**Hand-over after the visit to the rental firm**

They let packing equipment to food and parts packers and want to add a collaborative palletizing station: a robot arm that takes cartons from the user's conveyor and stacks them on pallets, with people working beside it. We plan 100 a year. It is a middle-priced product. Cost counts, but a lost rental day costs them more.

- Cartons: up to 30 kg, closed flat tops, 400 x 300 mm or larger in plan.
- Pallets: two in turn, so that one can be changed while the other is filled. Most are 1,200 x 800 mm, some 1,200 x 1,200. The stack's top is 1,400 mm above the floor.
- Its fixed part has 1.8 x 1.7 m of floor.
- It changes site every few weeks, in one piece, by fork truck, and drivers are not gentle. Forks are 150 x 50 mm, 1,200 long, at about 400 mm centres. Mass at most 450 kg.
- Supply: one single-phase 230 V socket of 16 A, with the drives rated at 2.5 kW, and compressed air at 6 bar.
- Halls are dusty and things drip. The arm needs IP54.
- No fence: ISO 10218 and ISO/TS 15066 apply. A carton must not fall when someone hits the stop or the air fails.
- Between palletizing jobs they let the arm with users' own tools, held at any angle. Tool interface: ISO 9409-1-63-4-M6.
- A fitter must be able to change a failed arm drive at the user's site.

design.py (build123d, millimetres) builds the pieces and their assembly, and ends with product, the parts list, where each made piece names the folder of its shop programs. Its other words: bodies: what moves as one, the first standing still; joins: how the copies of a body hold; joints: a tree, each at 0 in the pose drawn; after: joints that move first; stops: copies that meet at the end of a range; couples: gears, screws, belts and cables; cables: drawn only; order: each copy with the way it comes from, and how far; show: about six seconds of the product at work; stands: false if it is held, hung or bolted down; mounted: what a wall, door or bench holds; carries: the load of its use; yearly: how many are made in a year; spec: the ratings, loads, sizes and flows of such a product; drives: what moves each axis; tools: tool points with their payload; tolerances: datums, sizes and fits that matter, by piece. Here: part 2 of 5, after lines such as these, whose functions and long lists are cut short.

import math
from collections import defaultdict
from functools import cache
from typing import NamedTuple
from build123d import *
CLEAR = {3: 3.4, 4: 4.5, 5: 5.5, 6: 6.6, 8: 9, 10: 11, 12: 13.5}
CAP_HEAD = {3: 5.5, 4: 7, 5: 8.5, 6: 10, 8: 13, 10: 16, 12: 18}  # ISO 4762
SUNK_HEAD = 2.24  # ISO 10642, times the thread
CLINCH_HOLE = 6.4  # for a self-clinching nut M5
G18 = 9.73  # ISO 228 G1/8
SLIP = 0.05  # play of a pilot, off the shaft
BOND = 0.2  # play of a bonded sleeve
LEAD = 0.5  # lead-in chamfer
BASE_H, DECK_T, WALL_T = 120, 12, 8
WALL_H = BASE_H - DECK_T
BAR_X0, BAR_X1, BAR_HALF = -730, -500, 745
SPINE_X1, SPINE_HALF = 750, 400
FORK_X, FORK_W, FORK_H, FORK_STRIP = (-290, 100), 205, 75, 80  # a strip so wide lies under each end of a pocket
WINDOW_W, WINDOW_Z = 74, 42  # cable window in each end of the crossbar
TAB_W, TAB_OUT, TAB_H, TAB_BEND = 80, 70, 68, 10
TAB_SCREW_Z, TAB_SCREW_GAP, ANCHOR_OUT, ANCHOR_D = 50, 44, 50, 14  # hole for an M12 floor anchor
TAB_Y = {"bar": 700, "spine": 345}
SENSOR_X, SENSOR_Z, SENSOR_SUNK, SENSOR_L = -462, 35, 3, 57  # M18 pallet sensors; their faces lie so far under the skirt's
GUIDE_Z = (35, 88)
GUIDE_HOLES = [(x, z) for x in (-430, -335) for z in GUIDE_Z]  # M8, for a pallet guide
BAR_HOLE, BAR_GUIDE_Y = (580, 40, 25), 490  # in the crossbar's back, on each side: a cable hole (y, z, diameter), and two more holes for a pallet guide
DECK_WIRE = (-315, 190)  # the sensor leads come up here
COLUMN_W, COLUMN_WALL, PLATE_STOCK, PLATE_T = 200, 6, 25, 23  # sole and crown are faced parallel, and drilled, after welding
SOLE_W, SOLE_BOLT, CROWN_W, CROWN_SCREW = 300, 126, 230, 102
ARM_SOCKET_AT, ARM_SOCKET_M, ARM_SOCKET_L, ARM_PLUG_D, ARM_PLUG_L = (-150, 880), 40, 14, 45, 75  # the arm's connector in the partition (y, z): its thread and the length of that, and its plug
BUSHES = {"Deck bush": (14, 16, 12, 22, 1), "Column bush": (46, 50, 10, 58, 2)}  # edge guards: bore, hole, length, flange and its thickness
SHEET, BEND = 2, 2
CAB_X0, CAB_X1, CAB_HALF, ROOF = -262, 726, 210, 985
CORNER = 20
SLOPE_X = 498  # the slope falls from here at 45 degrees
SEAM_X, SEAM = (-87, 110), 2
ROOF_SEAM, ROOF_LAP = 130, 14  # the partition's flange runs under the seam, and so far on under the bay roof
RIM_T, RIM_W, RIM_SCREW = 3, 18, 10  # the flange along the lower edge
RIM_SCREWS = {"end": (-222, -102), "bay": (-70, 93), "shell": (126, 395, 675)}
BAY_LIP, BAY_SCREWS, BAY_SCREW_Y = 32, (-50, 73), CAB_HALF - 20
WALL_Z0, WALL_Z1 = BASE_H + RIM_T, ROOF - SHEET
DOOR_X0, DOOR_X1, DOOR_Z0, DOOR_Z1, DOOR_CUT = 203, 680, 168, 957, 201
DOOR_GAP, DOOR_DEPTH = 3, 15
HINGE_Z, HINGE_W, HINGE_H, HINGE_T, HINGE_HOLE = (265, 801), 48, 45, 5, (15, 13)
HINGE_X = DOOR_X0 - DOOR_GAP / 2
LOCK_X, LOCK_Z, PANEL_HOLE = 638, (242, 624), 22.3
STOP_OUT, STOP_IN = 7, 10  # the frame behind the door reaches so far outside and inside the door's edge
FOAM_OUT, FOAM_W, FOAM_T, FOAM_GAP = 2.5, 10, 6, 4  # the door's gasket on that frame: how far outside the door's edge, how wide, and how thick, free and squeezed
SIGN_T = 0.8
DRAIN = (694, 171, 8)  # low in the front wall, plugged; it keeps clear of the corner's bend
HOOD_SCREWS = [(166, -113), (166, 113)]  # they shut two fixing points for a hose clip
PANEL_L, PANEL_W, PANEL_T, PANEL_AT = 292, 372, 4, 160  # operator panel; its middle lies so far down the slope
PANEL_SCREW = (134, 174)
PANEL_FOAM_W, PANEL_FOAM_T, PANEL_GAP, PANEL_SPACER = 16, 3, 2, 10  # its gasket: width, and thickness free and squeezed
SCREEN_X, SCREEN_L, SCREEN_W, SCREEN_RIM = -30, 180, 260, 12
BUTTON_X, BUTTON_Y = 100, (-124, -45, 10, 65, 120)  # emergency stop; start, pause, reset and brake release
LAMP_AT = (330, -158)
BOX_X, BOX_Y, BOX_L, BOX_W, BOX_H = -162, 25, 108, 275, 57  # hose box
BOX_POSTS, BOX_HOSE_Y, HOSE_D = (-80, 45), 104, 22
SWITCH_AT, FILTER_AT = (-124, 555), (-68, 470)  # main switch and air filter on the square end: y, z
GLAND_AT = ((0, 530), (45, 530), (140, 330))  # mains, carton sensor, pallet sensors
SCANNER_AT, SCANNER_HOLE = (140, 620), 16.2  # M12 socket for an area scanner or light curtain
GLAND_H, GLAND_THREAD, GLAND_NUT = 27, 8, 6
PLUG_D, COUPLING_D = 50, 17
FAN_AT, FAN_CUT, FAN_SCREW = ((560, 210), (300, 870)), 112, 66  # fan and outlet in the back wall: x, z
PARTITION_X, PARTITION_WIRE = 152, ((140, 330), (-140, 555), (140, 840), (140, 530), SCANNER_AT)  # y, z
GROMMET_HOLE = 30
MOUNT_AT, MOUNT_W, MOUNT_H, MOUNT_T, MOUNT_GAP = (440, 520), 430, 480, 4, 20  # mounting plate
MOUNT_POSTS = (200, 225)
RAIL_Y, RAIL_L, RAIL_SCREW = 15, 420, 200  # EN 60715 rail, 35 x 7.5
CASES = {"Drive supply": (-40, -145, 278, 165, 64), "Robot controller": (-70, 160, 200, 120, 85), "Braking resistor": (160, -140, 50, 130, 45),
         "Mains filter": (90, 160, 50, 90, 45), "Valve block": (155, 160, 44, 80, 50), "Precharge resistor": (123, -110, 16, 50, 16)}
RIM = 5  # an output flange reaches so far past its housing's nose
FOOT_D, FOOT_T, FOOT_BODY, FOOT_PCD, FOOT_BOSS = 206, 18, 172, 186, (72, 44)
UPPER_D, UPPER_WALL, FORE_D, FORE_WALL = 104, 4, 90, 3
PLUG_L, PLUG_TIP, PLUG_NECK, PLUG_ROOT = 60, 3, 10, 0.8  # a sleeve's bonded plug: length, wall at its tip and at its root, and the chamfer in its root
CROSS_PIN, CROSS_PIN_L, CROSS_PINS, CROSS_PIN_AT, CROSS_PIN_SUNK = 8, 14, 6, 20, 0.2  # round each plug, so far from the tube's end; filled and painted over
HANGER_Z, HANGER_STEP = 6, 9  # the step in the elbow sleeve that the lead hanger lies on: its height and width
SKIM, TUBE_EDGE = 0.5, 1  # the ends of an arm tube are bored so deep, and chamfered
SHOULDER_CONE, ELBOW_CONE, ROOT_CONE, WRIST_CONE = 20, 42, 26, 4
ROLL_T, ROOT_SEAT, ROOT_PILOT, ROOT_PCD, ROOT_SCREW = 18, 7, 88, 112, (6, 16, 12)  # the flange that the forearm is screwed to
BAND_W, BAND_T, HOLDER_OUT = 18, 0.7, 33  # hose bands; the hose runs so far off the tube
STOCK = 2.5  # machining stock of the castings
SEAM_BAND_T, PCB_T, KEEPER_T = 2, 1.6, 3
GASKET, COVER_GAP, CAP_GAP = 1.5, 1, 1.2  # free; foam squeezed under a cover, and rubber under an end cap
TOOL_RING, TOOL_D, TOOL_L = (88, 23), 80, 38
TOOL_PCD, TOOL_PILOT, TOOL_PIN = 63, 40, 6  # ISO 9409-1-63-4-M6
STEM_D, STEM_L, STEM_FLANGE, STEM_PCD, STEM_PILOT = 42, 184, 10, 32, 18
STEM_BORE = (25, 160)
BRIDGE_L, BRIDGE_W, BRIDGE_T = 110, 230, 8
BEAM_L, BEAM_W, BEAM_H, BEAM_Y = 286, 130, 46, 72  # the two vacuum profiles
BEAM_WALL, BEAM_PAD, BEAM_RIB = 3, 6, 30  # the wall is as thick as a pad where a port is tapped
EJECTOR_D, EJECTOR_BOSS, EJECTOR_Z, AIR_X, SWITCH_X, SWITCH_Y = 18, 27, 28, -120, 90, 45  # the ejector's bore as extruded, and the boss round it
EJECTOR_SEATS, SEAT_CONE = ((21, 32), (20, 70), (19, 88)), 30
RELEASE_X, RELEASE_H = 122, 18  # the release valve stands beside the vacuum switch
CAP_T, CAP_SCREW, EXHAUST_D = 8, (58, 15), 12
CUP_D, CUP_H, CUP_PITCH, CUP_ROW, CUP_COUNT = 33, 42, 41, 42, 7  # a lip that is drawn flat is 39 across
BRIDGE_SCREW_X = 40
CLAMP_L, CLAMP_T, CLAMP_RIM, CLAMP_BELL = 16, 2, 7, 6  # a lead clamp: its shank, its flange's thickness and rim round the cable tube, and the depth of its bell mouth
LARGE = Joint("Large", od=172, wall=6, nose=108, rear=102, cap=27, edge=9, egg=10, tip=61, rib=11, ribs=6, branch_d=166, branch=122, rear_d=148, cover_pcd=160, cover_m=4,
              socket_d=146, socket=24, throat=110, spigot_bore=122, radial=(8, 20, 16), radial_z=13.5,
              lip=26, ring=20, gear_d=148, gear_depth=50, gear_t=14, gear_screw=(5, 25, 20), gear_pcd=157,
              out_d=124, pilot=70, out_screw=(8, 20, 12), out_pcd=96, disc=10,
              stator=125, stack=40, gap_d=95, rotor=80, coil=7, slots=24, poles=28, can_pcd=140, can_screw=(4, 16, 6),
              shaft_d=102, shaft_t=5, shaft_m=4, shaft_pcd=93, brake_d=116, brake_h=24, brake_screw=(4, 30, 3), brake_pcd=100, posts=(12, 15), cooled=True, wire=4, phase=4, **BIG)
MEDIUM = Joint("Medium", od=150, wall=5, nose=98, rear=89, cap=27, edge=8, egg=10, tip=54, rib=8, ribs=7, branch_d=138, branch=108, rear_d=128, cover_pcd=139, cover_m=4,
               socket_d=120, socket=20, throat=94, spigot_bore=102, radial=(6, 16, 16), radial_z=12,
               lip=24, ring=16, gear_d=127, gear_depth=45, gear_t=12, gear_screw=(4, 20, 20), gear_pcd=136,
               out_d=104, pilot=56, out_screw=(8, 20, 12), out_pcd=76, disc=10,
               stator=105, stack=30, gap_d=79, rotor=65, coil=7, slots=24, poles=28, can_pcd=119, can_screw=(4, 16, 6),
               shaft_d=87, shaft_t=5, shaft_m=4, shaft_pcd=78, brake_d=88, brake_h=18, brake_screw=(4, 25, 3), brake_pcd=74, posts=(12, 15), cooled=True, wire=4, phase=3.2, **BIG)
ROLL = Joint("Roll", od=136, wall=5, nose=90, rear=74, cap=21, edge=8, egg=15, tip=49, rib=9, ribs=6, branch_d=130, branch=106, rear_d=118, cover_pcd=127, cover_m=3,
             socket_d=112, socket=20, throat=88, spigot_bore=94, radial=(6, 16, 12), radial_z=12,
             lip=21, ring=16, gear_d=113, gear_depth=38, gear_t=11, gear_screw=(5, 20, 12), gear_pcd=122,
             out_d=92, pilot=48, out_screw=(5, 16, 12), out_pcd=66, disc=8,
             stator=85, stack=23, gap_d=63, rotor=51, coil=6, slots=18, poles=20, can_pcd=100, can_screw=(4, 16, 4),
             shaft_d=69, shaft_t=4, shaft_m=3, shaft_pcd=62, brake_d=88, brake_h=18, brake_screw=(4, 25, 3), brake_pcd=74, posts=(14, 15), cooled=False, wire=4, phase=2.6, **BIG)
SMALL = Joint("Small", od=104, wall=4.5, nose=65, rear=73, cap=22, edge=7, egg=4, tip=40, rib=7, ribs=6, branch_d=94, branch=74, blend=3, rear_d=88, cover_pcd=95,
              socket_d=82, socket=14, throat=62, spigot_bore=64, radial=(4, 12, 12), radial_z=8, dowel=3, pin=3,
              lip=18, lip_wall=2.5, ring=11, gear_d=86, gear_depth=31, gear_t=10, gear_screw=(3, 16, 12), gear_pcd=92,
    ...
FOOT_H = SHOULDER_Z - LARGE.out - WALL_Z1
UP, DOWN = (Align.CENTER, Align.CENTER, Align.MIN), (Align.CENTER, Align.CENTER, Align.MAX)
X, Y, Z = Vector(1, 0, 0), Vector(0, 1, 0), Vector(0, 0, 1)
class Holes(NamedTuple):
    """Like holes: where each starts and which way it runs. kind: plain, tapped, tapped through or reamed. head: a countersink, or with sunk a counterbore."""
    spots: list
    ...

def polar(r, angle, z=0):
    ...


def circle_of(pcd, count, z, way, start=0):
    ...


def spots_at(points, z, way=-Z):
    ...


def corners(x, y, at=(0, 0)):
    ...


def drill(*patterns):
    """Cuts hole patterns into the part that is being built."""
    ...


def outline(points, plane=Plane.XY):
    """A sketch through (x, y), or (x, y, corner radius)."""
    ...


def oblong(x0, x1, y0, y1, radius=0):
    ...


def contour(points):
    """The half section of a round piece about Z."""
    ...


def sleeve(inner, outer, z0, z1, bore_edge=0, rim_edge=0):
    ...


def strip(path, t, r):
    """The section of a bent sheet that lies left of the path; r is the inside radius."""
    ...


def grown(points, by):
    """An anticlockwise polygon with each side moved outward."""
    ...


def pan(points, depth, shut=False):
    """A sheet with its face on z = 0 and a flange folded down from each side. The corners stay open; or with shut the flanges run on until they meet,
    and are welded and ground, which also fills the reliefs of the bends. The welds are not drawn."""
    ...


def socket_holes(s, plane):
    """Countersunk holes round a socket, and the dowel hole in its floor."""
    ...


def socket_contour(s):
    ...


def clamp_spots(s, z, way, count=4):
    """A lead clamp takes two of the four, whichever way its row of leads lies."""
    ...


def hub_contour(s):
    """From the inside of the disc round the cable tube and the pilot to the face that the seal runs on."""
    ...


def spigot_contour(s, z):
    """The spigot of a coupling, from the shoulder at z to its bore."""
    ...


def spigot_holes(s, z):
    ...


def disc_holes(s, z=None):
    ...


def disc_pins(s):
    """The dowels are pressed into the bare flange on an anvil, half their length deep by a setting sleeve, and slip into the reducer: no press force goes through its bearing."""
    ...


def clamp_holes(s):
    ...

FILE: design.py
def roll_flange_contour():
    s, well = ROLL, ROOT_PILOT - 10
    return hub_contour(s) + [(s.od - 1, 1, LEAD), (s.od - 1, ROLL_T, LEAD), (ROOT_PILOT - SLIP, ROLL_T), (ROOT_PILOT - SLIP, ROLL_T + 3, LEAD), (well, ROLL_T + 3, LEAD), (well, s.disc)]


def root_spots(z):
    return circle_of(ROOT_PCD, ROOT_SCREW[2], z, -Z, 180 / ROOT_SCREW[2])


def roll_flange_holes():
    m, length, _ = ROOT_SCREW
    return [disc_holes(ROLL), Holes(root_spots(ROLL_T), m, length - ROOT_SEAT + 1.5, "tapped"), Holes(circle_of(ROOT_PCD, 1, ROLL_T, -Z), ROLL.dowel, ROLL.dowel + 1, "reamed")]


@cache
def make_roll_flange():
    with BuildPart() as flange:
        revolve(contour(roll_flange_contour()), Axis.Z)
        drill(*roll_flange_holes(), disc_pins(ROLL), clamp_holes(ROLL))
    return flange.part


def tool_flange_contour():
    s, (ring_d, ring_l) = SMALL, TOOL_RING
    return hub_contour(s)[1:] + [(s.od - 1, 1, LEAD), (s.od - 1, RIM + 2, 2), (ring_d, RIM + 2), (ring_d, ring_l, 2), (TOOL_D, ring_l), (TOOL_D, TOOL_L, LEAD),
                                 (TOOL_PILOT, TOOL_L, LEAD), (TOOL_PILOT, s.disc + 4), (s.mouth, s.disc + 4, LEAD)]


def tool_flange_holes():
    return [disc_holes(SMALL, TOOL_L), Holes(circle_of(TOOL_PCD, 4, TOOL_L, -Z, 45), 6, 12, "tapped"), Holes(circle_of(TOOL_PCD, 1, TOOL_L, -Z), TOOL_PIN, TOOL_PIN + 1, "reamed")]


@cache
def make_tool_flange():
    """ISO 9409-1-63-4-M6."""
    with BuildPart() as flange:
        revolve(contour(tool_flange_contour()), Axis.Z)
        drill(*tool_flange_holes(), disc_pins(SMALL))
    return flange.part


# ---- Arm tubes and their sleeves: z = 0 lies on the housing's branch
SLEEVES = {"Shoulder sleeve": (LARGE, SHOULDER_CONE, UPPER_D, UPPER_WALL), "Elbow sleeve": (MEDIUM, ELBOW_CONE, UPPER_D, UPPER_WALL), "Wrist sleeve": (SMALL, WRIST_CONE, FORE_D, FORE_WALL)}


def tube_bore(tube, wall):
    return tube - 2 * wall + 2 * SKIM


def neck_bore(tube, wall):
    return tube_bore(tube, wall) - 1 - 2 * PLUG_NECK


def plug_contour(tube, wall, z, way):
    """A bonded plug that stands on z: from inside its thick root over its thin tip to the shoulder that the tube butts on."""
    plug, tip = tube_bore(tube, wall) - BOND, z + way * PLUG_L
    return [(neck_bore(tube, wall), z + way * (CROSS_PIN_AT + CROSS_PIN)), (plug - 2 * PLUG_TIP, tip), (plug, tip, 1), (plug, z, PLUG_ROOT), (tube, z)]


def cross_spots(d, z):
    """The cross pins clock each sleeve to its tube, and bear the link's peak moment if the bond lets go: 7.9 kN on a pin, 280 MPa on the tube's wall, which bears 385."""
    return [(p, (Z * z - p).normalized()) for p, _ in circle_of(d, CROSS_PINS, z, Z, 180 / CROSS_PINS)]


def plug_holes(tube, wall, z, way):
    return Holes(cross_spots(tube_bore(tube, wall) - BOND, z + way * CROSS_PIN_AT), CROSS_PIN, PLUG_NECK + 2, "reamed")


def hanger_spots(z):
    return circle_of(MEDIUM.spigot_bore - HANGER_STEP, 2, z, -Z)


def sleeve_holes(s, cone, tube, wall):
    return [*spigot_holes(s, 0), plug_holes(tube, wall, -cone, -1), *[Holes(hanger_spots(HANGER_Z), 3, 6, "tapped")] * (s is MEDIUM)]


def sleeve_contour(s, cone, tube, wall):
    flare = [(tube + (s.branch_d - tube) / 4, -0.55 * cone)] if cone > 10 else []
    ledge = [(s.spigot_bore - 2 * HANGER_STEP, HANGER_Z)] * (s is MEDIUM)
    inside = [(s.spigot_bore, HANGER_Z), *ledge, (neck_bore(tube, wall), 3 - cone)] if s.spigot_bore > neck_bore(tube, wall) else []
    return plug_contour(tube, wall, -cone, -1) + flare + [(s.branch_d, -2), (s.branch_d, 0)] + spigot_contour(s, 0) + inside


@cache
def make_sleeve(s, cone, tube, wall):
    with BuildPart() as cuff:
        revolve(contour(sleeve_contour(s, cone, tube, wall)), Axis.Z)
        drill(*sleeve_holes(s, cone, tube, wall))
    return cuff.part


def hanger_holes():
    return [Holes(hanger_spots(KEEPER_T), CLEAR[3], KEEPER_T), Holes(clamp_spots(MEDIUM, KEEPER_T, -Z, 2), 3, KEEPER_T, "tapped through")]


@cache
def make_lead_hanger():
    """Its lead clamp takes the weight of the run in the upper arm."""
    with BuildPart() as hanger:
        with BuildSketch():
            Circle(MEDIUM.tube / 2 + CLAMP_RIM)
            SlotOverall(MEDIUM.spigot_bore - 2, 10)
            Circle(MEDIUM.mouth / 2, mode=Mode.SUBTRACT)
        extrude(amount=KEEPER_T)
        drill(*hanger_holes())
    return hanger.part


def root_contour():
    """z = 0 lies on the roll flange."""
    return plug_contour(FORE_D, FORE_WALL, ROOT_CONE, 1) + [(ROLL.od - 1, RIM), (ROLL.od - 1, 0, LEAD), (ROOT_PILOT, 0, LEAD), (ROOT_PILOT, 4), (neck_bore(FORE_D, FORE_WALL), 16)]


def root_holes():
    m = ROOT_SCREW[0]
    return [Holes(root_spots(ROOT_CONE), CLEAR[m], ROOT_CONE, head=CAP_HEAD[m] + 1, sunk=ROOT_CONE - ROOT_SEAT), Holes(circle_of(ROOT_PCD, 1, 0, Z), ROLL.dowel + SLIP, ROLL.dowel + 2, "reamed"),
            plug_holes(FORE_D, FORE_WALL, ROOT_CONE, 1)]


@cache
def make_forearm_root():
    """Its screws stand outside the tube, so the whole forearm comes off the fourth axis."""
    with BuildPart() as root:
        revolve(contour(root_contour()), Axis.Z)
        drill(*root_holes())
    return root.part


BORED_L = PLUG_L + 2


def arm_tube_holes(d, wall, length):
    """The epoxy fills the pins' play."""
    return Holes(cross_spots(d, CROSS_PIN_AT) + cross_spots(d, length - CROSS_PIN_AT), CROSS_PIN + SLIP, wall + 1, "reamed")


@cache
def make_arm_tube(d, wall, length):
    """Drawn tube, bored true at both ends for the plugs."""
    drawn, bored = d - 2 * wall, tube_bore(d, wall)
    with BuildPart() as tube:
        revolve(contour([(d, 0), (d, length), (bored, length, TUBE_EDGE), (bored, length - BORED_L), (drawn, length - BORED_L - 1), (drawn, BORED_L + 1), (bored, BORED_L), (bored, 0, TUBE_EDGE)]), Axis.Z)
        drill(arm_tube_holes(d, wall, length))
    return tube.part


# ---- Foot
FOOT_TOP = Plane((0, 0, FOOT_H), x_dir=X, z_dir=-Z)
FOOT_DRAFT = 1.5
FOOT_PIN, FOOT_PINS = 8, [polar(FOOT_PCD / 2, turn) for turn in (90, 210)]  # the foot goes on them one way only


def foot_holes():
    return [Holes(circle_of(FOOT_PCD, 6, FOOT_H, -Z), CLEAR[10], FOOT_H, head=17.5, sunk=FOOT_H - FOOT_T + 2), Holes([(p, Z) for p in FOOT_PINS], FOOT_PIN + SLIP, 11, "reamed"), *socket_holes(LARGE, FOOT_TOP)]


@cache
def foot_casting(stock=0):
    """The foot as it leaves the sand, with so much stock on the faces that are machined."""
    s, lean, top, floor = LARGE, 2 * math.tan(math.radians(FOOT_DRAFT)), FOOT_H + stock, FOOT_H - LARGE.socket + STOCK
    mouth, (boss_w, boss_h) = s.socket_d - 2 * STOCK, FOOT_BOSS
    with BuildPart() as foot:
        revolve(outline([(d / 2, *rest) for d, *rest in [(s.spigot_bore - lean * (floor + stock), -stock), (FOOT_D + lean * stock, -stock), (FOOT_D - lean * FOOT_T, FOOT_T, 2), (FOOT_BODY, FOOT_T, 3),
                                                         (FOOT_BODY - lean * (top - FOOT_T), top), (mouth + lean * stock, top), (mouth - lean * (FOOT_H - floor), floor, 3), (s.spigot_bore, floor)]], Plane.XZ), Axis.Z)
        with BuildSketch(Plane.XY.offset(1)):  # pad for the rating plate
            with Locations((0, -FOOT_D / 2 - 1)):
                RectangleRounded(boss_w, 32, 4, align=(Align.CENTER, Align.MIN))
        extrude(amount=boss_h, taper=FOOT_DRAFT)
        fillet(foot.edges().sort_by_distance((0, -FOOT_BODY / 2, 1 + boss_h))[0], 2)
        with BuildSketch(Plane.XY.offset(-stock)):
            with Locations((0, -FOOT_D / 2 - 1)):
                RectangleRounded(boss_w, 32, 4, align=(Align.CENTER, Align.MIN))
        extrude(amount=stock + 1)
    return foot.part


@cache
def make_foot():
    with BuildPart() as foot:
        add(foot_casting())
        revolve(FOOT_TOP * contour(socket_contour(LARGE)), Axis.Z, mode=Mode.SUBTRACT)
        revolve(FOOT_TOP * contour(sleeve(LARGE.band_d, FOOT_D, -1, LARGE.socket)), Axis.Z, mode=Mode.SUBTRACT)  # rebate for the band
        drill(*foot_holes())
    return foot.part


@cache
def make_sign(width, height):
    with BuildPart() as sign:
        with BuildSketch():
            RectangleRounded(width, height, 2)
        extrude(amount=SIGN_T)
    return sign.part


# ---- Hose bands: the tube's axis is Z, the hose lies toward +X
@cache
def make_hose_band(tube):
    with BuildPart() as band:
        revolve(contour(sleeve(tube, tube + 2 * BAND_T, -BAND_W / 2, BAND_W / 2)), Axis.Z)
        with Locations(Location(polar(tube / 2 + 5.3, -35), (0, 0, -35))):  # worm and its housing
            Box(10, 20, 14)
            Cylinder(4, 30, rotation=(90, 0, 0))
    return band.part


@cache
def make_hose_holder(tube):
    centre = tube / 2 + HOLDER_OUT
    with BuildPart() as holder:
        with BuildSketch():
            with Locations((tube / 2 + 8, 0)):
                Rectangle(26, 12)
            Circle(tube / 2 + BAND_T, mode=Mode.SUBTRACT)
            with Locations((centre, 0)):
                Circle(HOSE_D / 2 + 4.5)
                Circle(HOSE_D / 2 + 0.5, mode=Mode.SUBTRACT)
        extrude(amount=11, both=True)
        with Locations((centre + HOSE_D / 2, 0, 0)):  # between the two latching fingers
            Box(HOSE_D, 2 * HOSE_D, 5, mode=Mode.SUBTRACT)
    return holder.part


# ---- Vacuum head
def stem_contour():
    """z = 0 lies on the tool flange."""
    return [(0, -4), (TOOL_PILOT - SLIP, -4, LEAD), (TOOL_PILOT - SLIP, 0), (TOOL_D, 0, LEAD), (TOOL_D, STEM_FLANGE, LEAD), (STEM_D + 4, STEM_FLANGE), (STEM_D, STEM_FLANGE + 2),
            (STEM_D, STEM_L, LEAD), (STEM_PILOT - SLIP, STEM_L), (STEM_PILOT - SLIP, STEM_L + 4, LEAD), (0, STEM_L + 4)]


def stem_holes():
    return [Holes(circle_of(TOOL_PCD, 4, 0, Z, 45), CLEAR[6], STEM_FLANGE), Holes(circle_of(TOOL_PCD, 1, 0, Z), TOOL_PIN + SLIP, TOOL_PIN + 1, "reamed"),
            Holes(circle_of(STEM_PCD, 4, STEM_L, -Z, 45), 5, 10, "tapped"), Holes([(Z * -4, Z)], *STEM_BORE)]


@cache
def make_stem():
    with BuildPart() as stem:
        revolve(contour(stem_contour()), Axis.Z)
        drill(*stem_holes())
    return stem.part


def bridge_holes():
    """The plate's underside is z = 0."""
    beams = [(x, side * BEAM_Y + y) for side in (-1, 1) for x, y in corners(BRIDGE_SCREW_X, BEAM_RIB)]
    return [Holes(spots_at(beams, BRIDGE_T), CLEAR[6], BRIDGE_T), Holes(circle_of(STEM_PCD, 4, 0, Z, 45), CLEAR[5], BRIDGE_T, head=round(SUNK_HEAD * 5 + 0.4, 2)),
            Holes([(Z * BRIDGE_T, -Z)], STEM_PILOT, BRIDGE_T, "reamed", head=STEM_PILOT + 2 * LEAD)]


@cache
def make_bridge():
    with BuildPart() as bridge:
        extrude(outline(oblong(-BRIDGE_L / 2, BRIDGE_L / 2, -BRIDGE_W / 2, BRIDGE_W / 2, 8)), BRIDGE_T)
        drill(*bridge_holes())
    return bridge.part


@cache
def beam_section():
    """Across the profile: one vacuum chamber, a bore for the ejector under the roof, ribs for the bridge's screws, and screw ports."""
    (port_y, port_z), half = CAP_SCREW, BEAM_W / 2
    with BuildSketch() as chamber:
        add(outline(oblong(BEAM_WALL - half, half - BEAM_WALL, BEAM_WALL, BEAM_H - BEAM_WALL)))
        with Locations((-CUP_ROW, 0), (0, 0), (CUP_ROW, 0), (SWITCH_Y, BEAM_H)):
            Rectangle(14, 2 * BEAM_PAD, mode=Mode.SUBTRACT)
        with Locations(*corners(port_y + 2, port_z + 2, (0, BEAM_H / 2))):
            Rectangle(12, 12, mode=Mode.SUBTRACT)
        with Locations((-BEAM_RIB, BEAM_H), (BEAM_RIB, BEAM_H)):
            Rectangle(11, 30, mode=Mode.SUBTRACT)
        with Locations((0, EJECTOR_Z)):
            Circle(EJECTOR_BOSS / 2, mode=Mode.SUBTRACT)
            Rectangle(16, BEAM_H, align=(Align.CENTER, Align.MIN), mode=Mode.SUBTRACT)
        fillet(chamber.vertices(), 1)
    with BuildSketch() as section:
        add(outline(oblong(-half, half, 0, BEAM_H, 3)))
        with Locations((-half, BEAM_H / 2), (half, BEAM_H / 2)):  # a groove along each side
            Rectangle(2, 5, mode=Mode.SUBTRACT)
        add(chamber.sketch, mode=Mode.SUBTRACT)
        with Locations((0, EJECTOR_Z)):
            Circle(EJECTOR_D / 2, mode=Mode.SUBTRACT)
    return section.sketch


CUPS = [((k - (CUP_COUNT - 1) / 2) * CUP_PITCH, y) for k in range(CUP_COUNT) for y in (-CUP_ROW, 0, CUP_ROW)]
SUCTION_X = -2 * CUP_PITCH  # drilled on through this cup's port
CAP_SPOTS = corners(*CAP_SCREW)


def beam_holes():
    ends = [(Vector(side * BEAM_L / 2, y, BEAM_H / 2 + z), X * -side) for side in (-1, 1) for y, z in CAP_SPOTS]
    return [Holes(spots_at(CUPS, 0, Z), G18, BEAM_PAD, "tapped through"), Holes(spots_at([(SUCTION_X, 0)], EJECTOR_Z - EJECTOR_BOSS / 2, Z), 8, 6),
            Holes(spots_at([(AIR_X, 0)], BEAM_H), G18, BEAM_H - EJECTOR_Z - EJECTOR_D / 2 + 1.5, "tapped through"), Holes(spots_at([(SWITCH_X, SWITCH_Y), (RELEASE_X, SWITCH_Y)], BEAM_H), G18, BEAM_PAD, "tapped through"),
            Holes(spots_at(corners(BRIDGE_SCREW_X, BEAM_RIB), BEAM_H), 6, 9.5, "tapped"), Holes(ends, 4, 8.5, "tapped")]


def seat_steps():
    """Of each step: the mouth of its cone, its diameter, and where it begins and ends."""
    before = [(EJECTOR_SEATS[0][0] + 1.5, 0), *EJECTOR_SEATS]
    return [(mouth, d, start, end) for (mouth, start), (d, end) in zip(before, EJECTOR_SEATS)]


@cache
def make_vacuum_profile():
    seat = [p for mouth, d, start, end in seat_steps() for p in ((d, start + (mouth - d) / 2 / math.tan(math.radians(SEAT_CONE))), (d, end))]
    end_face = Plane((-BEAM_L / 2, 0, EJECTOR_Z), x_dir=Y, z_dir=X)
    with BuildPart() as beam:
        extrude(Plane.YZ * beam_section(), BEAM_L / 2, both=True)
        revolve(end_face * contour([(0, 0), (seat_steps()[0][0], 0), *seat, (0, seat[-1][1])]), Axis(end_face.origin, X), mode=Mode.SUBTRACT)
        drill(*beam_holes())
    return beam.part


def end_cap_holes():
    return [Holes(spots_at(CAP_SPOTS, CAP_T), CLEAR[4], CAP_T, head=round(SUNK_HEAD * 4 + 0.4, 2)), Holes(spots_at([(0, EJECTOR_Z - BEAM_H / 2)], CAP_T), EXHAUST_D, CAP_T)]


@cache
def make_end_cap():
    with BuildPart() as cap:
        extrude(outline(oblong(-BEAM_W / 2, BEAM_W / 2, -BEAM_H / 2, BEAM_H / 2, 3)), CAP_T)
        drill(*end_cap_holes())
    return cap.part


@cache
def make_end_gasket():
    with BuildPart() as gasket:
        extrude(outline(oblong(-BEAM_W / 2, BEAM_W / 2, -BEAM_H / 2, BEAM_H / 2, 3)), GASKET)
        drill(Holes(spots_at(CAP_SPOTS, GASKET), CLEAR[4], GASKET), Holes(spots_at([(0, EJECTOR_Z - BEAM_H / 2)], GASKET), EXHAUST_D, GASKET))
    return gasket.part


EJECTOR_PORTS, EJECTOR_RINGS = (AIR_X + BEAM_L / 2, SUCTION_X + BEAM_L / 2), (10, 42, 80)  # from its shut end
CORD, CORD_SET, EJECTOR_PLAY = 2, 1.6, 0.3  # its O-rings are squeezed by a fifth
GROOVES = [round(d - 2 * CORD_SET, 1) for d, _ in EJECTOR_SEATS]


@cache
def make_ejector():
    """A stepped cartridge with its silencer, held between the end caps. Along Z from its shut end: the air's groove, the vacuum's groove, and the exhaust at the far end."""
    lands = [(d - EJECTOR_PLAY, z) for _, d, start, end in seat_steps() for z in (max(start - 1, 0), end - 1)]
    tail, head = EJECTOR_D - 1, EJECTOR_SEATS[0][0]
    with BuildPart() as cartridge:
        revolve(contour([(0, 0), *lands, (tail, lands[-1][1]), (tail, BEAM_L, LEAD), (14, BEAM_L), (14, 110), (6, 50), (3, 45), (8, 35), (8, 12), (0, 12)]), Axis.Z)
        for d, z, width in [(d, z, 1.3 * CORD) for d, z in zip(GROOVES, EJECTOR_RINGS)] + [(GROOVES[-1], z, 10) for z in EJECTOR_PORTS]:
            revolve(contour(sleeve(d, head, z - width / 2, z + width / 2)), Axis.Z, mode=Mode.SUBTRACT)
        drill(Holes([(Vector(side * head / 2, 0, z), X * -side) for side, z in zip((1, -1), EJECTOR_PORTS)], 6, head / 2))
    return cartridge.part


@cache
def make_ejector_ring(groove):
    with BuildPart() as ring:
        Torus((groove + CORD) / 2, CORD / 2)
    return ring.part


NIPPLE_HEX, NIPPLE_THREAD = 6, 6


@cache
def make_cup_nipple():
    """G1/8, with a flow valve that shuts an uncovered cup. The hexagon seats on z = 0."""
    with BuildPart() as nipple:
        with BuildSketch():
            RegularPolygon(14 / 2, 6, major_radius=False)
        extrude(amount=-NIPPLE_HEX)
        Cylinder(G18 / 2, NIPPLE_THREAD, align=UP)
        Cylinder(8 / 2, NIPPLE_HEX + 7, align=DOWN)
        Hole(2)
    return nipple.part


@cache
def make_cup():
    """A bellows of two and a half folds."""
    neck, waist, wall = 16, 20, 5
    fold = (CUP_H - NIPPLE_HEX - 7) / 2.6
    outside = [(neck, -NIPPLE_HEX), (neck, -NIPPLE_HEX - 7)]
    for k in range(2):
        z = -NIPPLE_HEX - 7 - k * fold
        outside += [(CUP_D - 3, z - 0.4 * fold), (CUP_D - 3, z - 0.6 * fold), (waist, z - fold)]
    outside += [(CUP_D, -CUP_H)]
    inside = [(8, z) for _, z in outside[:2]] + [(d - wall, z) for d, z in outside[2:]]
    with BuildPart() as cup:
        revolve(contour(outside + inside[::-1]), Axis.Z)
    return cup.part


ELBOW_Z, ELBOW_L = 12, 24


@cache
def make_air_fitting():
    """A push-in elbow that swivels on its stud, G1/8 for a tube of 8; its mouth looks along +X."""
    with BuildPart() as fitting:
        with BuildSketch():
            RegularPolygon(14 / 2, 6, major_radius=False)
        extrude(amount=4)
        Cylinder(13 / 2, ELBOW_Z + 7, align=UP)
        Cylinder(G18 / 2, NIPPLE_THREAD, align=DOWN)
        with Locations(Plane(Z * ELBOW_Z, z_dir=X)):
            Cylinder(12.6 / 2, ELBOW_L - 2.5, align=UP)
            Cylinder(11 / 2, ELBOW_L, align=UP)  # release collar
        mouth = Vector(ELBOW_L, 0, ELBOW_Z)
        drill(Holes([(Z * -NIPPLE_THREAD, Z)], 6, NIPPLE_THREAD + ELBOW_Z + 3.5), Holes([(mouth, -X)], 5, ELBOW_L), Holes([(mouth, -X)], 8.2, 17))
    return fitting.part


@cache
def make_release_valve():
    """Shut at rest."""
    with BuildPart() as valve:
        Cylinder(24 / 2, RELEASE_H, align=UP)
        Cylinder(G18 / 2, NIPPLE_THREAD, align=DOWN)
        drill(Holes([(Z * -NIPPLE_THREAD, Z)], 6, NIPPLE_THREAD + 1), Holes([(Vector(12, 0, 5), -X)], 5, 8))
    return valve.part


@cache
def make_vacuum_switch():
    with BuildPart() as switch:
        Cylinder(16 / 2, 18, align=UP)
        Cylinder(G18 / 2, NIPPLE_THREAD, align=DOWN)
        drill(Holes([(Z * -NIPPLE_THREAD, Z)], 3, 8))
    return switch.part


# ---- Base: a welded box of plates. Each plate lies flat, with its underside on z = 0
def rim_spots(*parts):
    return [(x, side * (CAB_HALF + RIM_SCREW)) for part in parts for x in RIM_SCREWS[part] for side in (-1, 1)]


SOLE_SPOTS = [(x * SOLE_BOLT, y * SOLE_BOLT) for x in (-1, 0, 1) for y in (-1, 0, 1) if x or y]


def deck_holes():
    return [Holes(spots_at(SOLE_SPOTS, DECK_T), 12, DECK_T, "tapped through"), Holes(spots_at(rim_spots(*RIM_SCREWS), DECK_T), 5, DECK_T, "tapped through"), Holes(spots_at([DECK_WIRE], DECK_T), BUSHES["Deck bush"][1], DECK_T)]


@cache
def make_deck():
    half = [(BAR_X0, -BAR_HALF), (BAR_X1, -BAR_HALF), (BAR_X1, -SPINE_HALF), (SPINE_X1, -SPINE_HALF)]
    with BuildPart() as deck:
        extrude(outline(half + [(x, -y) for x, y in half[::-1]]), DECK_T)
        drill(*deck_holes())
    return deck.part


def skirt_holes():
    return [Holes(spots_at([(SENSOR_X, SENSOR_Z)], WALL_T), 18, WALL_T, "tapped through"), Holes(spots_at(GUIDE_HOLES, WALL_T), 8, WALL_T, "tapped through")]


@cache
def make_skirt():
    pockets = [p for x in FORK_X for p in ((x, 0), (x, FORK_H, 4), (x + FORK_W, FORK_H, 4), (x + FORK_W, 0))]
    with BuildPart() as skirt:
        extrude(outline([(BAR_X1, 0), *pockets, (SPINE_X1, 0), (SPINE_X1, WALL_H), (BAR_X1, WALL_H)]), WALL_T)
        drill(*skirt_holes())
    return skirt.part


@cache
def make_fork_strip():
    """It runs under the fork, and keeps the station from tipping off."""
    with BuildPart() as plate:
        extrude(outline(oblong(0, FORK_W, 0, FORK_STRIP)), WALL_T)
    return plate.part


def tab_holes(y):
    return [Holes(spots_at([(side * y + gap * TAB_SCREW_GAP / 2, TAB_SCREW_Z) for side in (-1, 1) for gap in (-1, 1)], WALL_T), 8, WALL_T, "tapped through")]


def bar_back_holes():
    y, z, d = BAR_HOLE
    return [Holes(spots_at([(side * BAR_GUIDE_Y, z) for side in (-1, 1) for z in GUIDE_Z], WALL_T), 8, WALL_T, "tapped through"), Holes(spots_at([(-y, z), (y, z)], WALL_T), d, WALL_T)]


# Plates across the base: half length, and holes
WEBS = {"Fork wall": (SPINE_HALF - WALL_T, []), "Spine end": (SPINE_HALF - WALL_T, tab_holes(TAB_Y["spine"])), "Crossbar face": (BAR_HALF - WALL_T, tab_holes(TAB_Y["bar"])), "Crossbar back": (BAR_HALF - WALL_T, bar_back_holes())}


@cache
def make_web(name):
    half, holes = WEBS[name]
    with BuildPart() as web:
        extrude(outline(oblong(-half, half, 0, WALL_H)), WALL_T)
        drill(*holes)
    return web.part

@cache
def make_crossbar_end():
    x0, x1 = BAR_X0 + WALL_T, BAR_X0 + WALL_T + WINDOW_W
    with BuildPart() as end:
        extrude(outline([(BAR_X0, 0), (BAR_X1, 0), (BAR_X1, WALL_H), (x1, WALL_H), (x1, WINDOW_Z, 4), (x0, WINDOW_Z, 4), (x0, WALL_H), (BAR_X0, WALL_H)]), WALL_T)
    return end.part


def floor_tab_holes():
    return [Holes([(Vector(WALL_T, side * TAB_SCREW_GAP / 2, TAB_SCREW_Z), -X) for side in (-1, 1)], CLEAR[8], WALL_T), Holes(spots_at([(ANCHOR_OUT, 0)], WALL_T), ANCHOR_D, WALL_T)]


@cache
def make_floor_tab():
    """It stands on z = 0 with its back on x = 0."""
    with BuildPart() as tab:
        extrude(outline(strip([(0, TAB_H), (0, 0), (TAB_OUT, 0)], WALL_T, TAB_BEND), Plane.XZ), TAB_W / 2, both=True)
        drill(*floor_tab_holes())
    return tab.part


# ---- Column
COLUMN_L = WALL_Z1 - BASE_H - 2 * PLATE_T


def column_holes():
    """The arm's plug comes out here, a hand's breadth under the crown and behind the front bay panel."""
    return [Holes([(Vector(0, -COLUMN_W / 2, ARM_SOCKET_AT[1] - BASE_H - PLATE_T), Y)], BUSHES["Column bush"][1], COLUMN_WALL)]


@cache
def make_column():
    with BuildPart() as column:
        with BuildSketch():
            RectangleRounded(COLUMN_W, COLUMN_W, 2 * COLUMN_WALL)
            RectangleRounded(COLUMN_W - 2 * COLUMN_WALL, COLUMN_W - 2 * COLUMN_WALL, COLUMN_WALL, mode=Mode.SUBTRACT)
        extrude(amount=COLUMN_L)
        drill(*column_holes())
    return column.part


def sole_holes():
    return [Holes(spots_at(SOLE_SPOTS, PLATE_T), CLEAR[12], PLATE_T)]


def crown_holes():
    return [Holes(circle_of(FOOT_PCD, 6, PLATE_T, -Z), 10, 16.5, "tapped"), Holes([(p + Z * PLATE_T, -Z) for p in FOOT_PINS], FOOT_PIN, 11, "reamed"), Holes(spots_at(corners(CROWN_SCREW, CROWN_SCREW), PLATE_T), 5, PLATE_T, "tapped through")]


@cache
def make_column_plate(width, holes):
    with BuildPart() as plate:
        extrude(outline(oblong(-width / 2, width / 2, -width / 2, width / 2, 12)), PLATE_T)
        Hole(90 / 2)
        drill(*holes())
    return plate.part


# ---- Cabinet: its sheets are drawn where they stand
ROOT2 = math.sqrt(2)
SLOPE = Plane(Vector(SLOPE_X, 0, ROOF) + (X - Z) * (PANEL_AT / ROOT2), x_dir=X - Z, z_dir=X + Z)  # the middle of the operator panel
FRONT = Plane((0, -CAB_HALF, 0), x_dir=X, z_dir=-Y)
BACK = Plane((0, CAB_HALF, 0), x_dir=X, z_dir=-Y)  # its Z looks into the cabinet
SQUARE_END = Plane((CAB_X0, 0, 0), x_dir=Y, z_dir=X)  # its Z looks into the cabinet
DOOR_OUTLINE = [(DOOR_X0, DOOR_Z0), (DOOR_X1, DOOR_Z0), (DOOR_X1, DOOR_Z1 - DOOR_CUT), (DOOR_X1 - DOOR_CUT, DOOR_Z1), (DOOR_X0, DOOR_Z1)]
SHELL_X0, END_X1 = SEAM_X[1] + SEAM / 2, SEAM_X[0] - SEAM / 2
UNDER_SLOPE = SLOPE_X + ROOF - SHEET * ROOT2  # x + z on the hood's underside
PANEL_SPOTS = [(x * PANEL_SCREW[0], y * PANEL_SCREW[1]) for x in (-1, 0, 1) for y in (-1, 0, 1) if x or y]


def on(plane, points, z=0, way=1):
    return [(plane.from_local_coords((x, y, z)), plane.z_dir * way) for x, y in points]


def hinge_spots(side):
    return [(HINGE_X + side * HINGE_HOLE[0], z + k * HINGE_HOLE[1]) for z in HINGE_Z for k in (-1, 1)]


@cache
def make_shell():
    """Front wall, control end and back wall in one sheet, with rolled corners."""
    side = [(SHELL_X0, WALL_Z0), (CAB_X1 + 10, WALL_Z0), (CAB_X1 + 10, UNDER_SLOPE - CAB_X1 - 10), (UNDER_SLOPE - WALL_Z1, WALL_Z1, 4), (SHELL_X0, WALL_Z1)]
    with BuildLine() as plan:
        FilletPolyline((SHELL_X0, -CAB_HALF), (CAB_X1, -CAB_HALF), (CAB_X1, CAB_HALF), (SHELL_X0, CAB_HALF), radius=CORNER)
    within = extrude(outline(side, Plane.XZ), 2 * CAB_HALF, both=True)
    with BuildPart() as shell:
        for edge in plan.edges():
            face = (Face.extrude(edge, Z * ROOF) & within).faces()[0]
            inward = Vector(SLOPE_X, 0, face.center().Z) - face.center()
            add(Solid.thicken(face, math.copysign(SHEET, face.normal_at().dot(inward))))
        extrude(FRONT * round_door(DOOR_GAP), -SHEET, mode=Mode.SUBTRACT)
        for x, z in FAN_AT:
            extrude(outline(oblong(x - FAN_CUT / 2, x + FAN_CUT / 2, z - FAN_CUT / 2, z + FAN_CUT / 2, 2), BACK), SHEET, mode=Mode.SUBTRACT)
            drill(Holes(on(BACK, corners(FAN_SCREW, FAN_SCREW, (x, z))), CLEAR[4], SHEET))
        drill(Holes(on(FRONT, hinge_spots(-1), way=-1), CLEAR[5], SHEET), Holes(on(BACK, corners(*MOUNT_POSTS, MOUNT_AT)), CLEAR[6], SHEET), Holes(on(FRONT, [DRAIN[:2]], way=-1), DRAIN[2], SHEET))
    return shell.part


@cache
def make_hood():
    """Roof and slope of the electrical bay."""
    low = (CAB_X1 + SHEET / ROOT2, SLOPE_X + ROOF - CAB_X1 - SHEET / ROOT2)
    with BuildPart() as hood:
        extrude(outline(strip([low, (SLOPE_X, ROOF), (ROOF_SEAM + 0.5, ROOF)], SHEET, BEND), Plane.XZ), CAB_HALF, both=True)
        fillet(hood.edges().filter_by(Axis((0, 0, 0), X + Z)).group_by(Axis.X)[-1], CORNER + 2)
        extrude(outline(oblong(12 - PANEL_SCREW[0], PANEL_SCREW[0] - 12, 12 - PANEL_SCREW[1], PANEL_SCREW[1] - 12, 4), SLOPE), -SHEET, mode=Mode.SUBTRACT)
        drill(Holes(on(SLOPE, PANEL_SPOTS, way=-1) + spots_at(HOOD_SCREWS, ROOF), CLINCH_HOLE, SHEET), Holes(spots_at([LAMP_AT], ROOF), PANEL_HOLE, SHEET))
    return hood.part


PARTITION = Plane((PARTITION_X, 0, 0), x_dir=Y, z_dir=X)  # its Z looks into the electrical bay


@cache
def make_partition():
    """It shuts the electrical bay from rim to hood. Its flange closes the roof's seam from below."""
    with BuildPart() as partition:
        extrude(outline(strip([(PARTITION_X + SHEET, WALL_Z0), (PARTITION_X + SHEET, WALL_Z1), (ROOF_SEAM - ROOF_LAP, WALL_Z1)], SHEET, BEND), Plane.XZ), CAB_HALF - SHEET, both=True)
        drill(Holes(on(PARTITION, PARTITION_WIRE), GROMMET_HOLE, SHEET), Holes(on(PARTITION, [ARM_SOCKET_AT]), ARM_SOCKET_M + 0.3, SHEET))
    return partition.part


@cache
def make_rim(x_open, x_end, part):
    """The flat flange that is welded under a U of wall."""
    way = math.copysign(1, x_end - x_open)
    run = lambda out: [(x_open, -CAB_HALF - out), (x_end + way * out, -CAB_HALF - out, CORNER + out), (x_end + way * out, CAB_HALF + out, CORNER + out), (x_open, CAB_HALF + out)]
    with BuildPart() as rim:
        extrude(outline(run(RIM_W) + run(-6)[::-1]), RIM_T)
        if part == "shell":  # the partition stands on a sill
            extrude(outline(oblong(PARTITION_X, PARTITION_X + RIM_W, -CAB_HALF, CAB_HALF)), RIM_T)
        drill(Holes(spots_at(rim_spots(part), RIM_T), CLEAR[5], RIM_T))
    return rim.part


def make_shell_rim():
    return make_rim(SHELL_X0, CAB_X1, "shell")


def make_end_rim():
    return make_rim(END_X1, CAB_X0, "end")


FILTER_SCREWS = [(FILTER_AT[0] + side * 14, FILTER_AT[1]) for side in (-1, 1)]
FILTER_PORT = (FILTER_AT[0], FILTER_AT[1] + 14)


@cache
def make_end_cover():
    with BuildPart() as cover:
        extrude(outline(strip([(END_X1, CAB_HALF), (CAB_X0, CAB_HALF), (CAB_X0, -CAB_HALF), (END_X1, -CAB_HALF)], SHEET, CORNER - SHEET), Plane.XY.offset(WALL_Z0)), WALL_Z1 - WALL_Z0)
        drill(Holes(on(SQUARE_END, [SWITCH_AT]), PANEL_HOLE, SHEET), Holes(on(SQUARE_END, GLAND_AT), 20.3, SHEET), Holes(on(SQUARE_END, [SCANNER_AT]), SCANNER_HOLE, SHEET),
              Holes(on(SQUARE_END, FILTER_SCREWS), CLEAR[5], SHEET), Holes(on(SQUARE_END, [FILTER_PORT]), 14, SHEET))
    return cover.part


BOX_SPOTS = [(BOX_X, BOX_Y + y) for y in BOX_POSTS]
ROOF_WIRE = (BOX_X - 20, BOX_Y + BOX_HOSE_Y)
BAY_SPOTS = [(x, side * BAY_SCREW_Y) for side in (-1, 1) for x in BAY_SCREWS]


@cache
def make_bay_roof():
    with BuildPart() as roof:
        extrude(outline([(CAB_X0, -CAB_HALF, CORNER), (ROOF_SEAM - 0.5, -CAB_HALF), (ROOF_SEAM - 0.5, CAB_HALF), (CAB_X0, CAB_HALF, CORNER)]), SHEET)
        Hole(FOOT_D / 2 + 8)
        drill(Holes(spots_at(corners(CROWN_SCREW, CROWN_SCREW) + BAY_SPOTS + BOX_SPOTS, SHEET), CLEAR[5], SHEET), Holes(spots_at([ROOF_WIRE], SHEET), GROMMET_HOLE, SHEET))
    return roof.part


BAY_X = sum(SEAM_X) / 2


def bay_panel_holes():
    return [Holes(spots_at([(x - BAY_X, -CAB_HALF - RIM_SCREW) for x in RIM_SCREWS["bay"]], BASE_H + SHEET), CLEAR[5], SHEET), Holes(spots_at([(x - BAY_X, -BAY_SCREW_Y) for x in BAY_SCREWS], WALL_Z1), CLINCH_HOLE, SHEET)]


@cache
def make_bay_panel():
    """A flange outward at the bottom, and one inward under the roof."""
    path = [(BAY_LIP - CAB_HALF, WALL_Z1), (-CAB_HALF, WALL_Z1), (-CAB_HALF, BASE_H + SHEET), (-CAB_HALF - RIM_W, BASE_H + SHEET)]
    with BuildPart() as panel:
        extrude(outline(strip(path, SHEET, BEND), Plane.YZ), (SEAM_X[1] - SEAM_X[0] - SEAM) / 2, both=True)
        drill(*bay_panel_holes())
    return panel.part


@cache
def make_door():
    """Its face is z = 0."""
    with BuildPart() as door:
        add(pan(DOOR_OUTLINE, DOOR_DEPTH, shut=True))
        drill(Holes(spots_at(hinge_spots(1), 0), CLEAR[5], SHEET), Holes(spots_at([(LOCK_X, z) for z in LOCK_Z], 0), PANEL_HOLE, SHEET))
    return door.part


LOCK_L = DOOR_DEPTH + FOAM_GAP + SHEET  # from the door's face to the back of the stop


def round_door(by):
    return outline([(*p, 2) for p in grown(DOOR_OUTLINE, by)])


@cache
def make_door_stop():
    """A frame all round the opening, welded behind the wall; its back is z = 0. The door's edge closes on its gasket, and the locks' tongues catch behind it."""
    with BuildPart() as stop:
        add(mirror(pan(grown(DOOR_OUTLINE, STOP_OUT), LOCK_L - SHEET, shut=True), Plane.XY, mode=Mode.PRIVATE))
        extrude(round_door(-STOP_IN), SHEET, mode=Mode.SUBTRACT)
    return stop.part


@cache
def make_door_gasket():
    with BuildPart() as foam:
        extrude(round_door(FOAM_OUT), FOAM_T)
        extrude(round_door(FOAM_OUT - FOAM_W), FOAM_T, mode=Mode.SUBTRACT)
    return foam.part


@cache
def make_panel_gasket():
    """Closed-cell EPDM."""
    length, width = (2 * size for size in PANEL_SCREW)
    with BuildPart() as gasket:
        with BuildSketch():
            RectangleRounded(length + PANEL_FOAM_W, width + PANEL_FOAM_W, PANEL_FOAM_W / 2)
            RectangleRounded(length - PANEL_FOAM_W, width - PANEL_FOAM_W, 4, mode=Mode.SUBTRACT)
        extrude(amount=PANEL_FOAM_T)
        drill(Holes(spots_at(PANEL_SPOTS, 0, Z), PANEL_SPACER, PANEL_FOAM_T))
    return gasket.part


def screen_spots():
    return corners(SCREEN_L / 2 - 5, SCREEN_W / 2 - 5, (SCREEN_X, 0))


@cache
def make_operator_panel():
    x, y = SCREEN_L / 2 - SCREEN_RIM + 0.5, SCREEN_W / 2 - SCREEN_RIM + 0.5
    with BuildPart() as panel:
        extrude(outline(oblong(-PANEL_L / 2, PANEL_L / 2, -PANEL_W / 2, PANEL_W / 2, 8)), PANEL_T)
        extrude(outline(oblong(SCREEN_X - x, SCREEN_X + x, -y, y, 1)), PANEL_T, mode=Mode.SUBTRACT)
        drill(Holes(spots_at(PANEL_SPOTS, 0, Z), CLEAR[5], PANEL_T), Holes(spots_at(screen_spots(), 0, Z), CLEAR[4], PANEL_T), Holes(spots_at([(BUTTON_X, y) for y in BUTTON_Y], 0, Z), PANEL_HOLE, PANEL_T))
    return panel.part


HOSE_PORT = Vector(BOX_L / 2, BOX_HOSE_Y, -BOX_H / 2)


@cache
def make_hose_box():
    """Its top is z = 0."""
    with BuildPart() as box:
        add(pan(oblong(-BOX_L / 2, BOX_L / 2, -BOX_W / 2, BOX_W / 2), BOX_H))
        drill(Holes(spots_at([(0, y) for y in BOX_POSTS], 0), CLEAR[5], SHEET), Holes([(HOSE_PORT, -X)], 32.3, SHEET))
    return box.part


EAR, EAR_T = 12, 2


def ear_spots(w, h):
    """Wide cases have an ear at each side, narrow ones above and below."""
    return corners(w / 2 + EAR / 2, h / 2 - 20) if w > 100 else [(0, side * (h / 2 + EAR / 2)) for side in (-1, 1)]


def mounting_plate_holes():
    ears = [(x + a, y + b) for x, y, w, h, _ in CASES.values() for a, b in ear_spots(w, h)]
    return [Holes(spots_at(corners(*MOUNT_POSTS), MOUNT_T), CLEAR[6], MOUNT_T), Holes(spots_at(ears + [(side * RAIL_SCREW, RAIL_Y) for side in (-1, 1)], MOUNT_T), 4, MOUNT_T, "tapped through")]


@cache
def make_mounting_plate():
    with BuildPart() as plate:
        extrude(outline(oblong(-MOUNT_W / 2, MOUNT_W / 2, -MOUNT_H / 2, MOUNT_H / 2, 5)), MOUNT_T)
        drill(*mounting_plate_holes())
    return plate.part


# ---- Cabinet: bought fittings. Each seats on z = 0, with its outer side toward +Z
@cache
def make_hinge_leaf(side):
    """side: -1 on the wall, with the two outer knuckles; 1 on the door, with the middle one. The pin lies along Y."""
    knuckle, pin = HINGE_H / 3, Location((0, 0, HINGE_T), (90, 0, 0))
    with BuildPart() as leaf:
        extrude(outline(oblong(side * (HINGE_T + 0.3), side * HINGE_W / 2, -HINGE_H / 2, HINGE_H / 2, 2)), HINGE_T)
        for y in ([0] if side > 0 else [-knuckle, knuckle]):
            with Locations(Pos(0, y) * pin):
                Cylinder(HINGE_T - 0.2, knuckle - 0.1 * (side > 0))
            with Locations((side * HINGE_T, y, 0.5)):
                Box(2 * HINGE_T, knuckle - 2, HINGE_T - 0.5, align=UP)
        with Locations(pin):
            Cylinder(2 + SLIP * (side > 0), HINGE_H, mode=Mode.SUBTRACT if side > 0 else Mode.ADD)
        drill(Holes(spots_at([(side * HINGE_HOLE[0], k * HINGE_HOLE[1]) for k in (-1, 1)], HINGE_T), CLEAR[5], HINGE_T, head=SUNK_HEAD * 5))
    return leaf.part


@cache
def make_lock_barrel():
    with BuildPart() as barrel:
        revolve(contour([(14, 4), (28, 4, 2), (28, 0), (22, 0), (22, 1 - LOCK_L), (14, 1 - LOCK_L)]), Axis.Z)
    return barrel.part


@cache
def make_lock_insert():
    with BuildPart() as insert:
        revolve(contour([(0, 3), (14, 3), (14, -LOCK_L), (8, -LOCK_L), (8, -LOCK_L - 4), (0, -LOCK_L - 4)]), Axis.Z)
        with Locations((0, 0, 3)):  # slot for the key
            Box(3, 10, 6, mode=Mode.SUBTRACT)
    return insert.part


@cache
def make_lock_tongue():
    with BuildPart() as tongue:
        extrude(outline(oblong(-9, 45, -9, 9, 6), Plane.XY.offset(-LOCK_L)), -4)
        for side in (-1, 1):  # ramps, higher than the gasket's squeeze: it rides up on the stop, and draws the door in
            ramp = [(2 * side, -LOCK_L), (9 * side, -LOCK_L), (9 * side, FOAM_GAP - FOAM_T - 1 - LOCK_L)]
            extrude(outline(ramp, Plane.YZ.offset(15)), 30, dir=X, mode=Mode.SUBTRACT)
        Hole(4)
    return tongue.part


@cache
def make_operator(head, height):
    """A button, lamp or knob for a hole of 22."""
    with BuildPart() as operator:
        revolve(outline([(0, -16), (11, -16), (11, 0), (15, 0), (15, 5), (head / 2 - 0.5, 5 + (height - 5) / 3), (head / 2, height, min(height - 5, head) / 2.2), (0, height)], Plane.XZ), Axis.Z)
    return operator.part


@cache
def make_main_switch():
    with BuildPart() as switch:
        extrude(outline(oblong(-24, 24, -24, 24, 4)), 8)
        Cylinder(18, 18, align=UP)
        Box(10, 40, 32, align=UP)
        Cylinder(11, 16, align=DOWN)
    return switch.part


@cache
def make_contact_block(width, depth):
    """With the nut that draws an operator against its panel; it hangs below z = 0."""
    with BuildPart() as block:
        Cylinder(15, 16, align=DOWN)
        with Locations((0, 0, -16)):
            Box(width, width, depth, align=DOWN)
        drill(Holes([(Vector(), -Z)], 22, 15))
    return block.part


@cache
def make_gland(thread, flats, bore):
    with BuildPart() as gland:
        with BuildSketch():
            RegularPolygon(flats / 2, 6, major_radius=False)
        extrude(amount=6.5)
        revolve(contour([(0, -GLAND_THREAD), (thread, -GLAND_THREAD), (thread, 0), (flats - 1, 0), (flats - 1, GLAND_H, 4), (0, GLAND_H)]), Axis.Z)
        Hole(bore / 2)
    return gland.part


SCANNER_THREAD = 10


@cache
def make_scanner_socket():
    with BuildPart() as socket:
        with BuildSketch():
            RegularPolygon(19 / 2, 6, major_radius=False)
        extrude(amount=4)
        revolve(contour([(0, -SCANNER_THREAD), (16, -SCANNER_THREAD, LEAD), (16, 0), (15, 0), (15, 13, LEAD), (11, 13), (11, 5), (8, 5), (8, 12), (0, 12)]), Axis.Z)
    return socket.part


ARM_SOCKET_FLANGE = 4


@cache
def make_arm_socket():
    with BuildPart() as socket:
        with BuildSketch():
            RegularPolygon(46 / 2, 6, major_radius=False)
        extrude(amount=ARM_SOCKET_FLANGE)
        top = ARM_SOCKET_FLANGE + ARM_SOCKET_L
        revolve(contour([(0, -ARM_SOCKET_L), (ARM_SOCKET_M, -ARM_SOCKET_L, LEAD), (ARM_SOCKET_M, top, LEAD), (0, top)]), Axis.Z)
    return socket.part


@cache
def make_arm_plug():
    """Its coupling nut begins at z = 0, and its back shell grips the leads. Key and contacts are not drawn."""
    with BuildPart() as plug:
        revolve(contour([(0, ARM_SOCKET_L), (ARM_SOCKET_M, ARM_SOCKET_L), (ARM_SOCKET_M, 0, LEAD), (ARM_PLUG_D, 0, LEAD), (ARM_PLUG_D, 25, 1), (38, 25), (38, 55), (28, 62), (28, ARM_PLUG_L, 2), (0, ARM_PLUG_L)]), Axis.Z)
    return plug.part


@cache
def make_drain_plug():
    d = DRAIN[2]
    with BuildPart() as plug:
        revolve(contour([(0, 1), (d + 3, 1, LEAD), (d + 3, 0), (d, 0), (d, -SHEET), (d + 1.5, -SHEET), (d - 1, -SHEET - 3), (0, -SHEET - 3)]), Axis.Z)
    return plug.part


@cache
def make_grommet():
    """Its membrane, which each lead pierces, is not drawn."""
    with BuildPart() as grommet:
        revolve(contour([(22, 2), (34, 2, 1), (34, 0), (GROMMET_HOLE, 0), (GROMMET_HOLE, -SHEET), (33, -SHEET), (29, -SHEET - 3), (22, -SHEET - 3)]), Axis.Z)
    return grommet.part


FILTER_HOLES = Holes(spots_at([(-14, 0), (14, 0)], 0, Z), 5, 10)


@cache
def make_air_filter():
    """Filter and regulator: the bowl hangs toward -Y, the outlet looks through the wall."""
    with BuildPart() as unit:
        extrude(outline(oblong(-22, 22, -22, 24, 3)), 52)
        revolve(Location((0, 0, 30), (90, 0, 0)) * contour([(0, -54), (28, -54, 3), (28, -22), (40, -22), (40, 95, 8), (10, 95), (10, 108), (0, 108)]), Axis((0, 0, 30), Y))
        drill(FILTER_HOLES, Holes(spots_at([(0, 14)], 0, Z), 10.2, 12), Holes([(Vector(22, 0, 30), -X)], 10.2, 12))
    return unit.part


VENT_HOLES = Holes(spots_at(corners(FAN_SCREW, FAN_SCREW), 0, Z), 4, 9)


@cache
def make_vent(depth):
    """A louvred grille with its filter mat, and a fan behind it if it is deep."""
    with BuildPart() as vent:
        extrude(outline(oblong(-75, 75, -75, 75, 6)), 10)
        Box(FAN_CUT - 4, FAN_CUT - 4, depth, align=DOWN)
        drill(VENT_HOLES, Holes([(Vector(0, 0, 6), -Z)], 100, depth + 6))
        with Locations((0, 0, 10)):
            with GridLocations(0, 12, 1, 9):
                Box(110, 7, 4, align=DOWN, mode=Mode.SUBTRACT)
    return vent.part


SCREEN_HOLES = Holes(spots_at(corners(SCREEN_L / 2 - 5, SCREEN_W / 2 - 5), 0, Z), 4, 5)


@cache
def make_screen():
    with BuildPart() as screen:
        extrude(outline(oblong(-SCREEN_L / 2, SCREEN_L / 2, -SCREEN_W / 2, SCREEN_W / 2, 4)), 6)
        Box(SCREEN_L - 2 * SCREEN_RIM, SCREEN_W - 2 * SCREEN_RIM, 38, align=DOWN)
        with Locations((0, 0, 6)):
            Box(SCREEN_L - 40, SCREEN_W - 40, 1, align=DOWN, mode=Mode.SUBTRACT)
        drill(SCREEN_HOLES)
    return screen.part


@cache
def make_case(w, h, depth):
    """A supply, controller, resistor, filter or valve block with screw ears."""
    with BuildPart() as case:
        Box(w, h, depth, align=UP)
        Box(*((w + 2 * EAR, h) if w > 100 else (w, h + 2 * EAR)), EAR_T, align=UP)
        with Locations((0, 0, depth)):
            with GridLocations(10, 0, int(w / 12), 1):  # vents
                Box(3, h / 2, 2, align=DOWN, mode=Mode.SUBTRACT)
        drill(Holes(spots_at(ear_spots(w, h), EAR_T), CLEAR[4], EAR_T))
    return case.part


RAIL_SECTION = [(-17.5, 7.5), (-17.5, 6.5), (-13.5, 6.5), (-13.5, 0), (13.5, 0), (13.5, 6.5), (17.5, 6.5), (17.5, 7.5), (12.5, 7.5), (12.5, 1), (-12.5, 1), (-12.5, 7.5)]


@cache
def make_rail():
    with BuildPart() as rail:
        extrude(outline(RAIL_SECTION, Plane.YZ), RAIL_L / 2, both=True)
        drill(Holes(spots_at([(-RAIL_SCREW, 0), (RAIL_SCREW, 0)], 1), CLEAR[4], 1))
    return rail.part


@cache
def make_module(w, h, depth):
    """A device that clips over the rail, with a terminal shelf above and below."""
    half = [(17.5, 7.5), (17.5, 6.5), (16.7, 6.5), (16.7, 5), (18.5, 3), (h / 2, 3), (h / 2, 0.7 * depth), (h / 2 - 14, 0.7 * depth), (h / 2 - 14, depth)]
    with BuildPart() as module:
        extrude(outline(half + [(-y, z) for y, z in half[::-1]], Plane.YZ), w / 2, both=True)
    return module.part


@cache
def make_pallet_sensor():
    with BuildPart() as sensor:
        revolve(contour([(0, 0), (18, 0, LEAD), (18, 10 - SENSOR_L), (12, 10 - SENSOR_L), (12, -SENSOR_L), (0, -SENSOR_L)]), Axis.Z)
    return sensor.part


@cache
def make_earth_stud():
    with BuildPart() as stud:
        revolve(contour([(0, 0), (14, 0), (14, 0.8), (6, 0.8), (6, 12, LEAD), (0, 12)]), Axis.Z)
    return stud.part


@cache
def make_mains_plug():
    """The cord enters at z = 0."""
    with BuildPart() as plug:
        revolve(contour([(0, 0), (24, 0, 2), (28, 22), (PLUG_D, 40), (PLUG_D, 95), (43, 95), (43, 130), (39, 130), (39, 97), (0, 97)]), Axis.Z)
    return plug.part


@cache
def make_air_coupling():
    """The plug of a quick coupling; the tube enters at z = 0."""
    with BuildPart() as plug:
        revolve(contour([(10.2, 0), (COUPLING_D, 0, 1), (COUPLING_D, 28, 1), (12, 28), (12, 37), (9, 38), (9, 41), (12, 42), (10, 48), (7.2, 48), (7.2, 18), (10.2, 18)]), Axis.Z)
    return plug.part


@cache
def make_carton_sensor_plug():
    with BuildPart() as plug:
        revolve(contour([(0, 0), (16, 0, 1), (20, 8), (32, 12), (32, 45, 2), (0, 45)]), Axis.Z)
    return plug.part


# ---- Where the copies stand, what they belong to, and the order in which they go together
places, bodies, pieces, joins = defaultdict(list), defaultdict(list, station=[]), {}, []
WORLD = Location()
GREY, DARK, WHITE, BLACK = "#8e908f paint", "#33332f paint", "#e4e6e8 paint", "#1c1d1f paint"
AL, CAST, STEEL, SHEET_STEEL = "aluminium 6061-T6", "aluminium A356", "mild steel S235", "steel DC01"
SCREW_NAMES = {"ISO4762": "Cap screw", "ISO7380": "Button screw", "ISO10642": "Countersunk screw", "ISO4026": "Set screw"}


def made(piece, material, finish, **more):
    pieces[piece] = {"folder": piece.lower().replace(" ", "_"), "material": material, "finish": finish, **more}
    return piece


def bought(piece, sold_as, material=None, finish=None, grams=None, **more):
    pieces[piece] = {"bought": sold_as, **{k: v for k, v in dict(material=material, finish=finish, grams=grams, **more).items() if v}}
    return piece


def tapped(*patterns):
    return [t for h in patterns for t in h.threads()]


def thread(male, d, pitch, z0, z1):
    return [{"male": male, "d": d, "pitch": pitch, "from": [0, 0, z0], "to": [0, 0, z1]}]


def put(piece, body, *spots):
    names = [f"{piece}-{len(places[piece]) + k + 1}" for k in range(len(spots))]
    places[piece] += spots
    bodies[body] += names
    return names
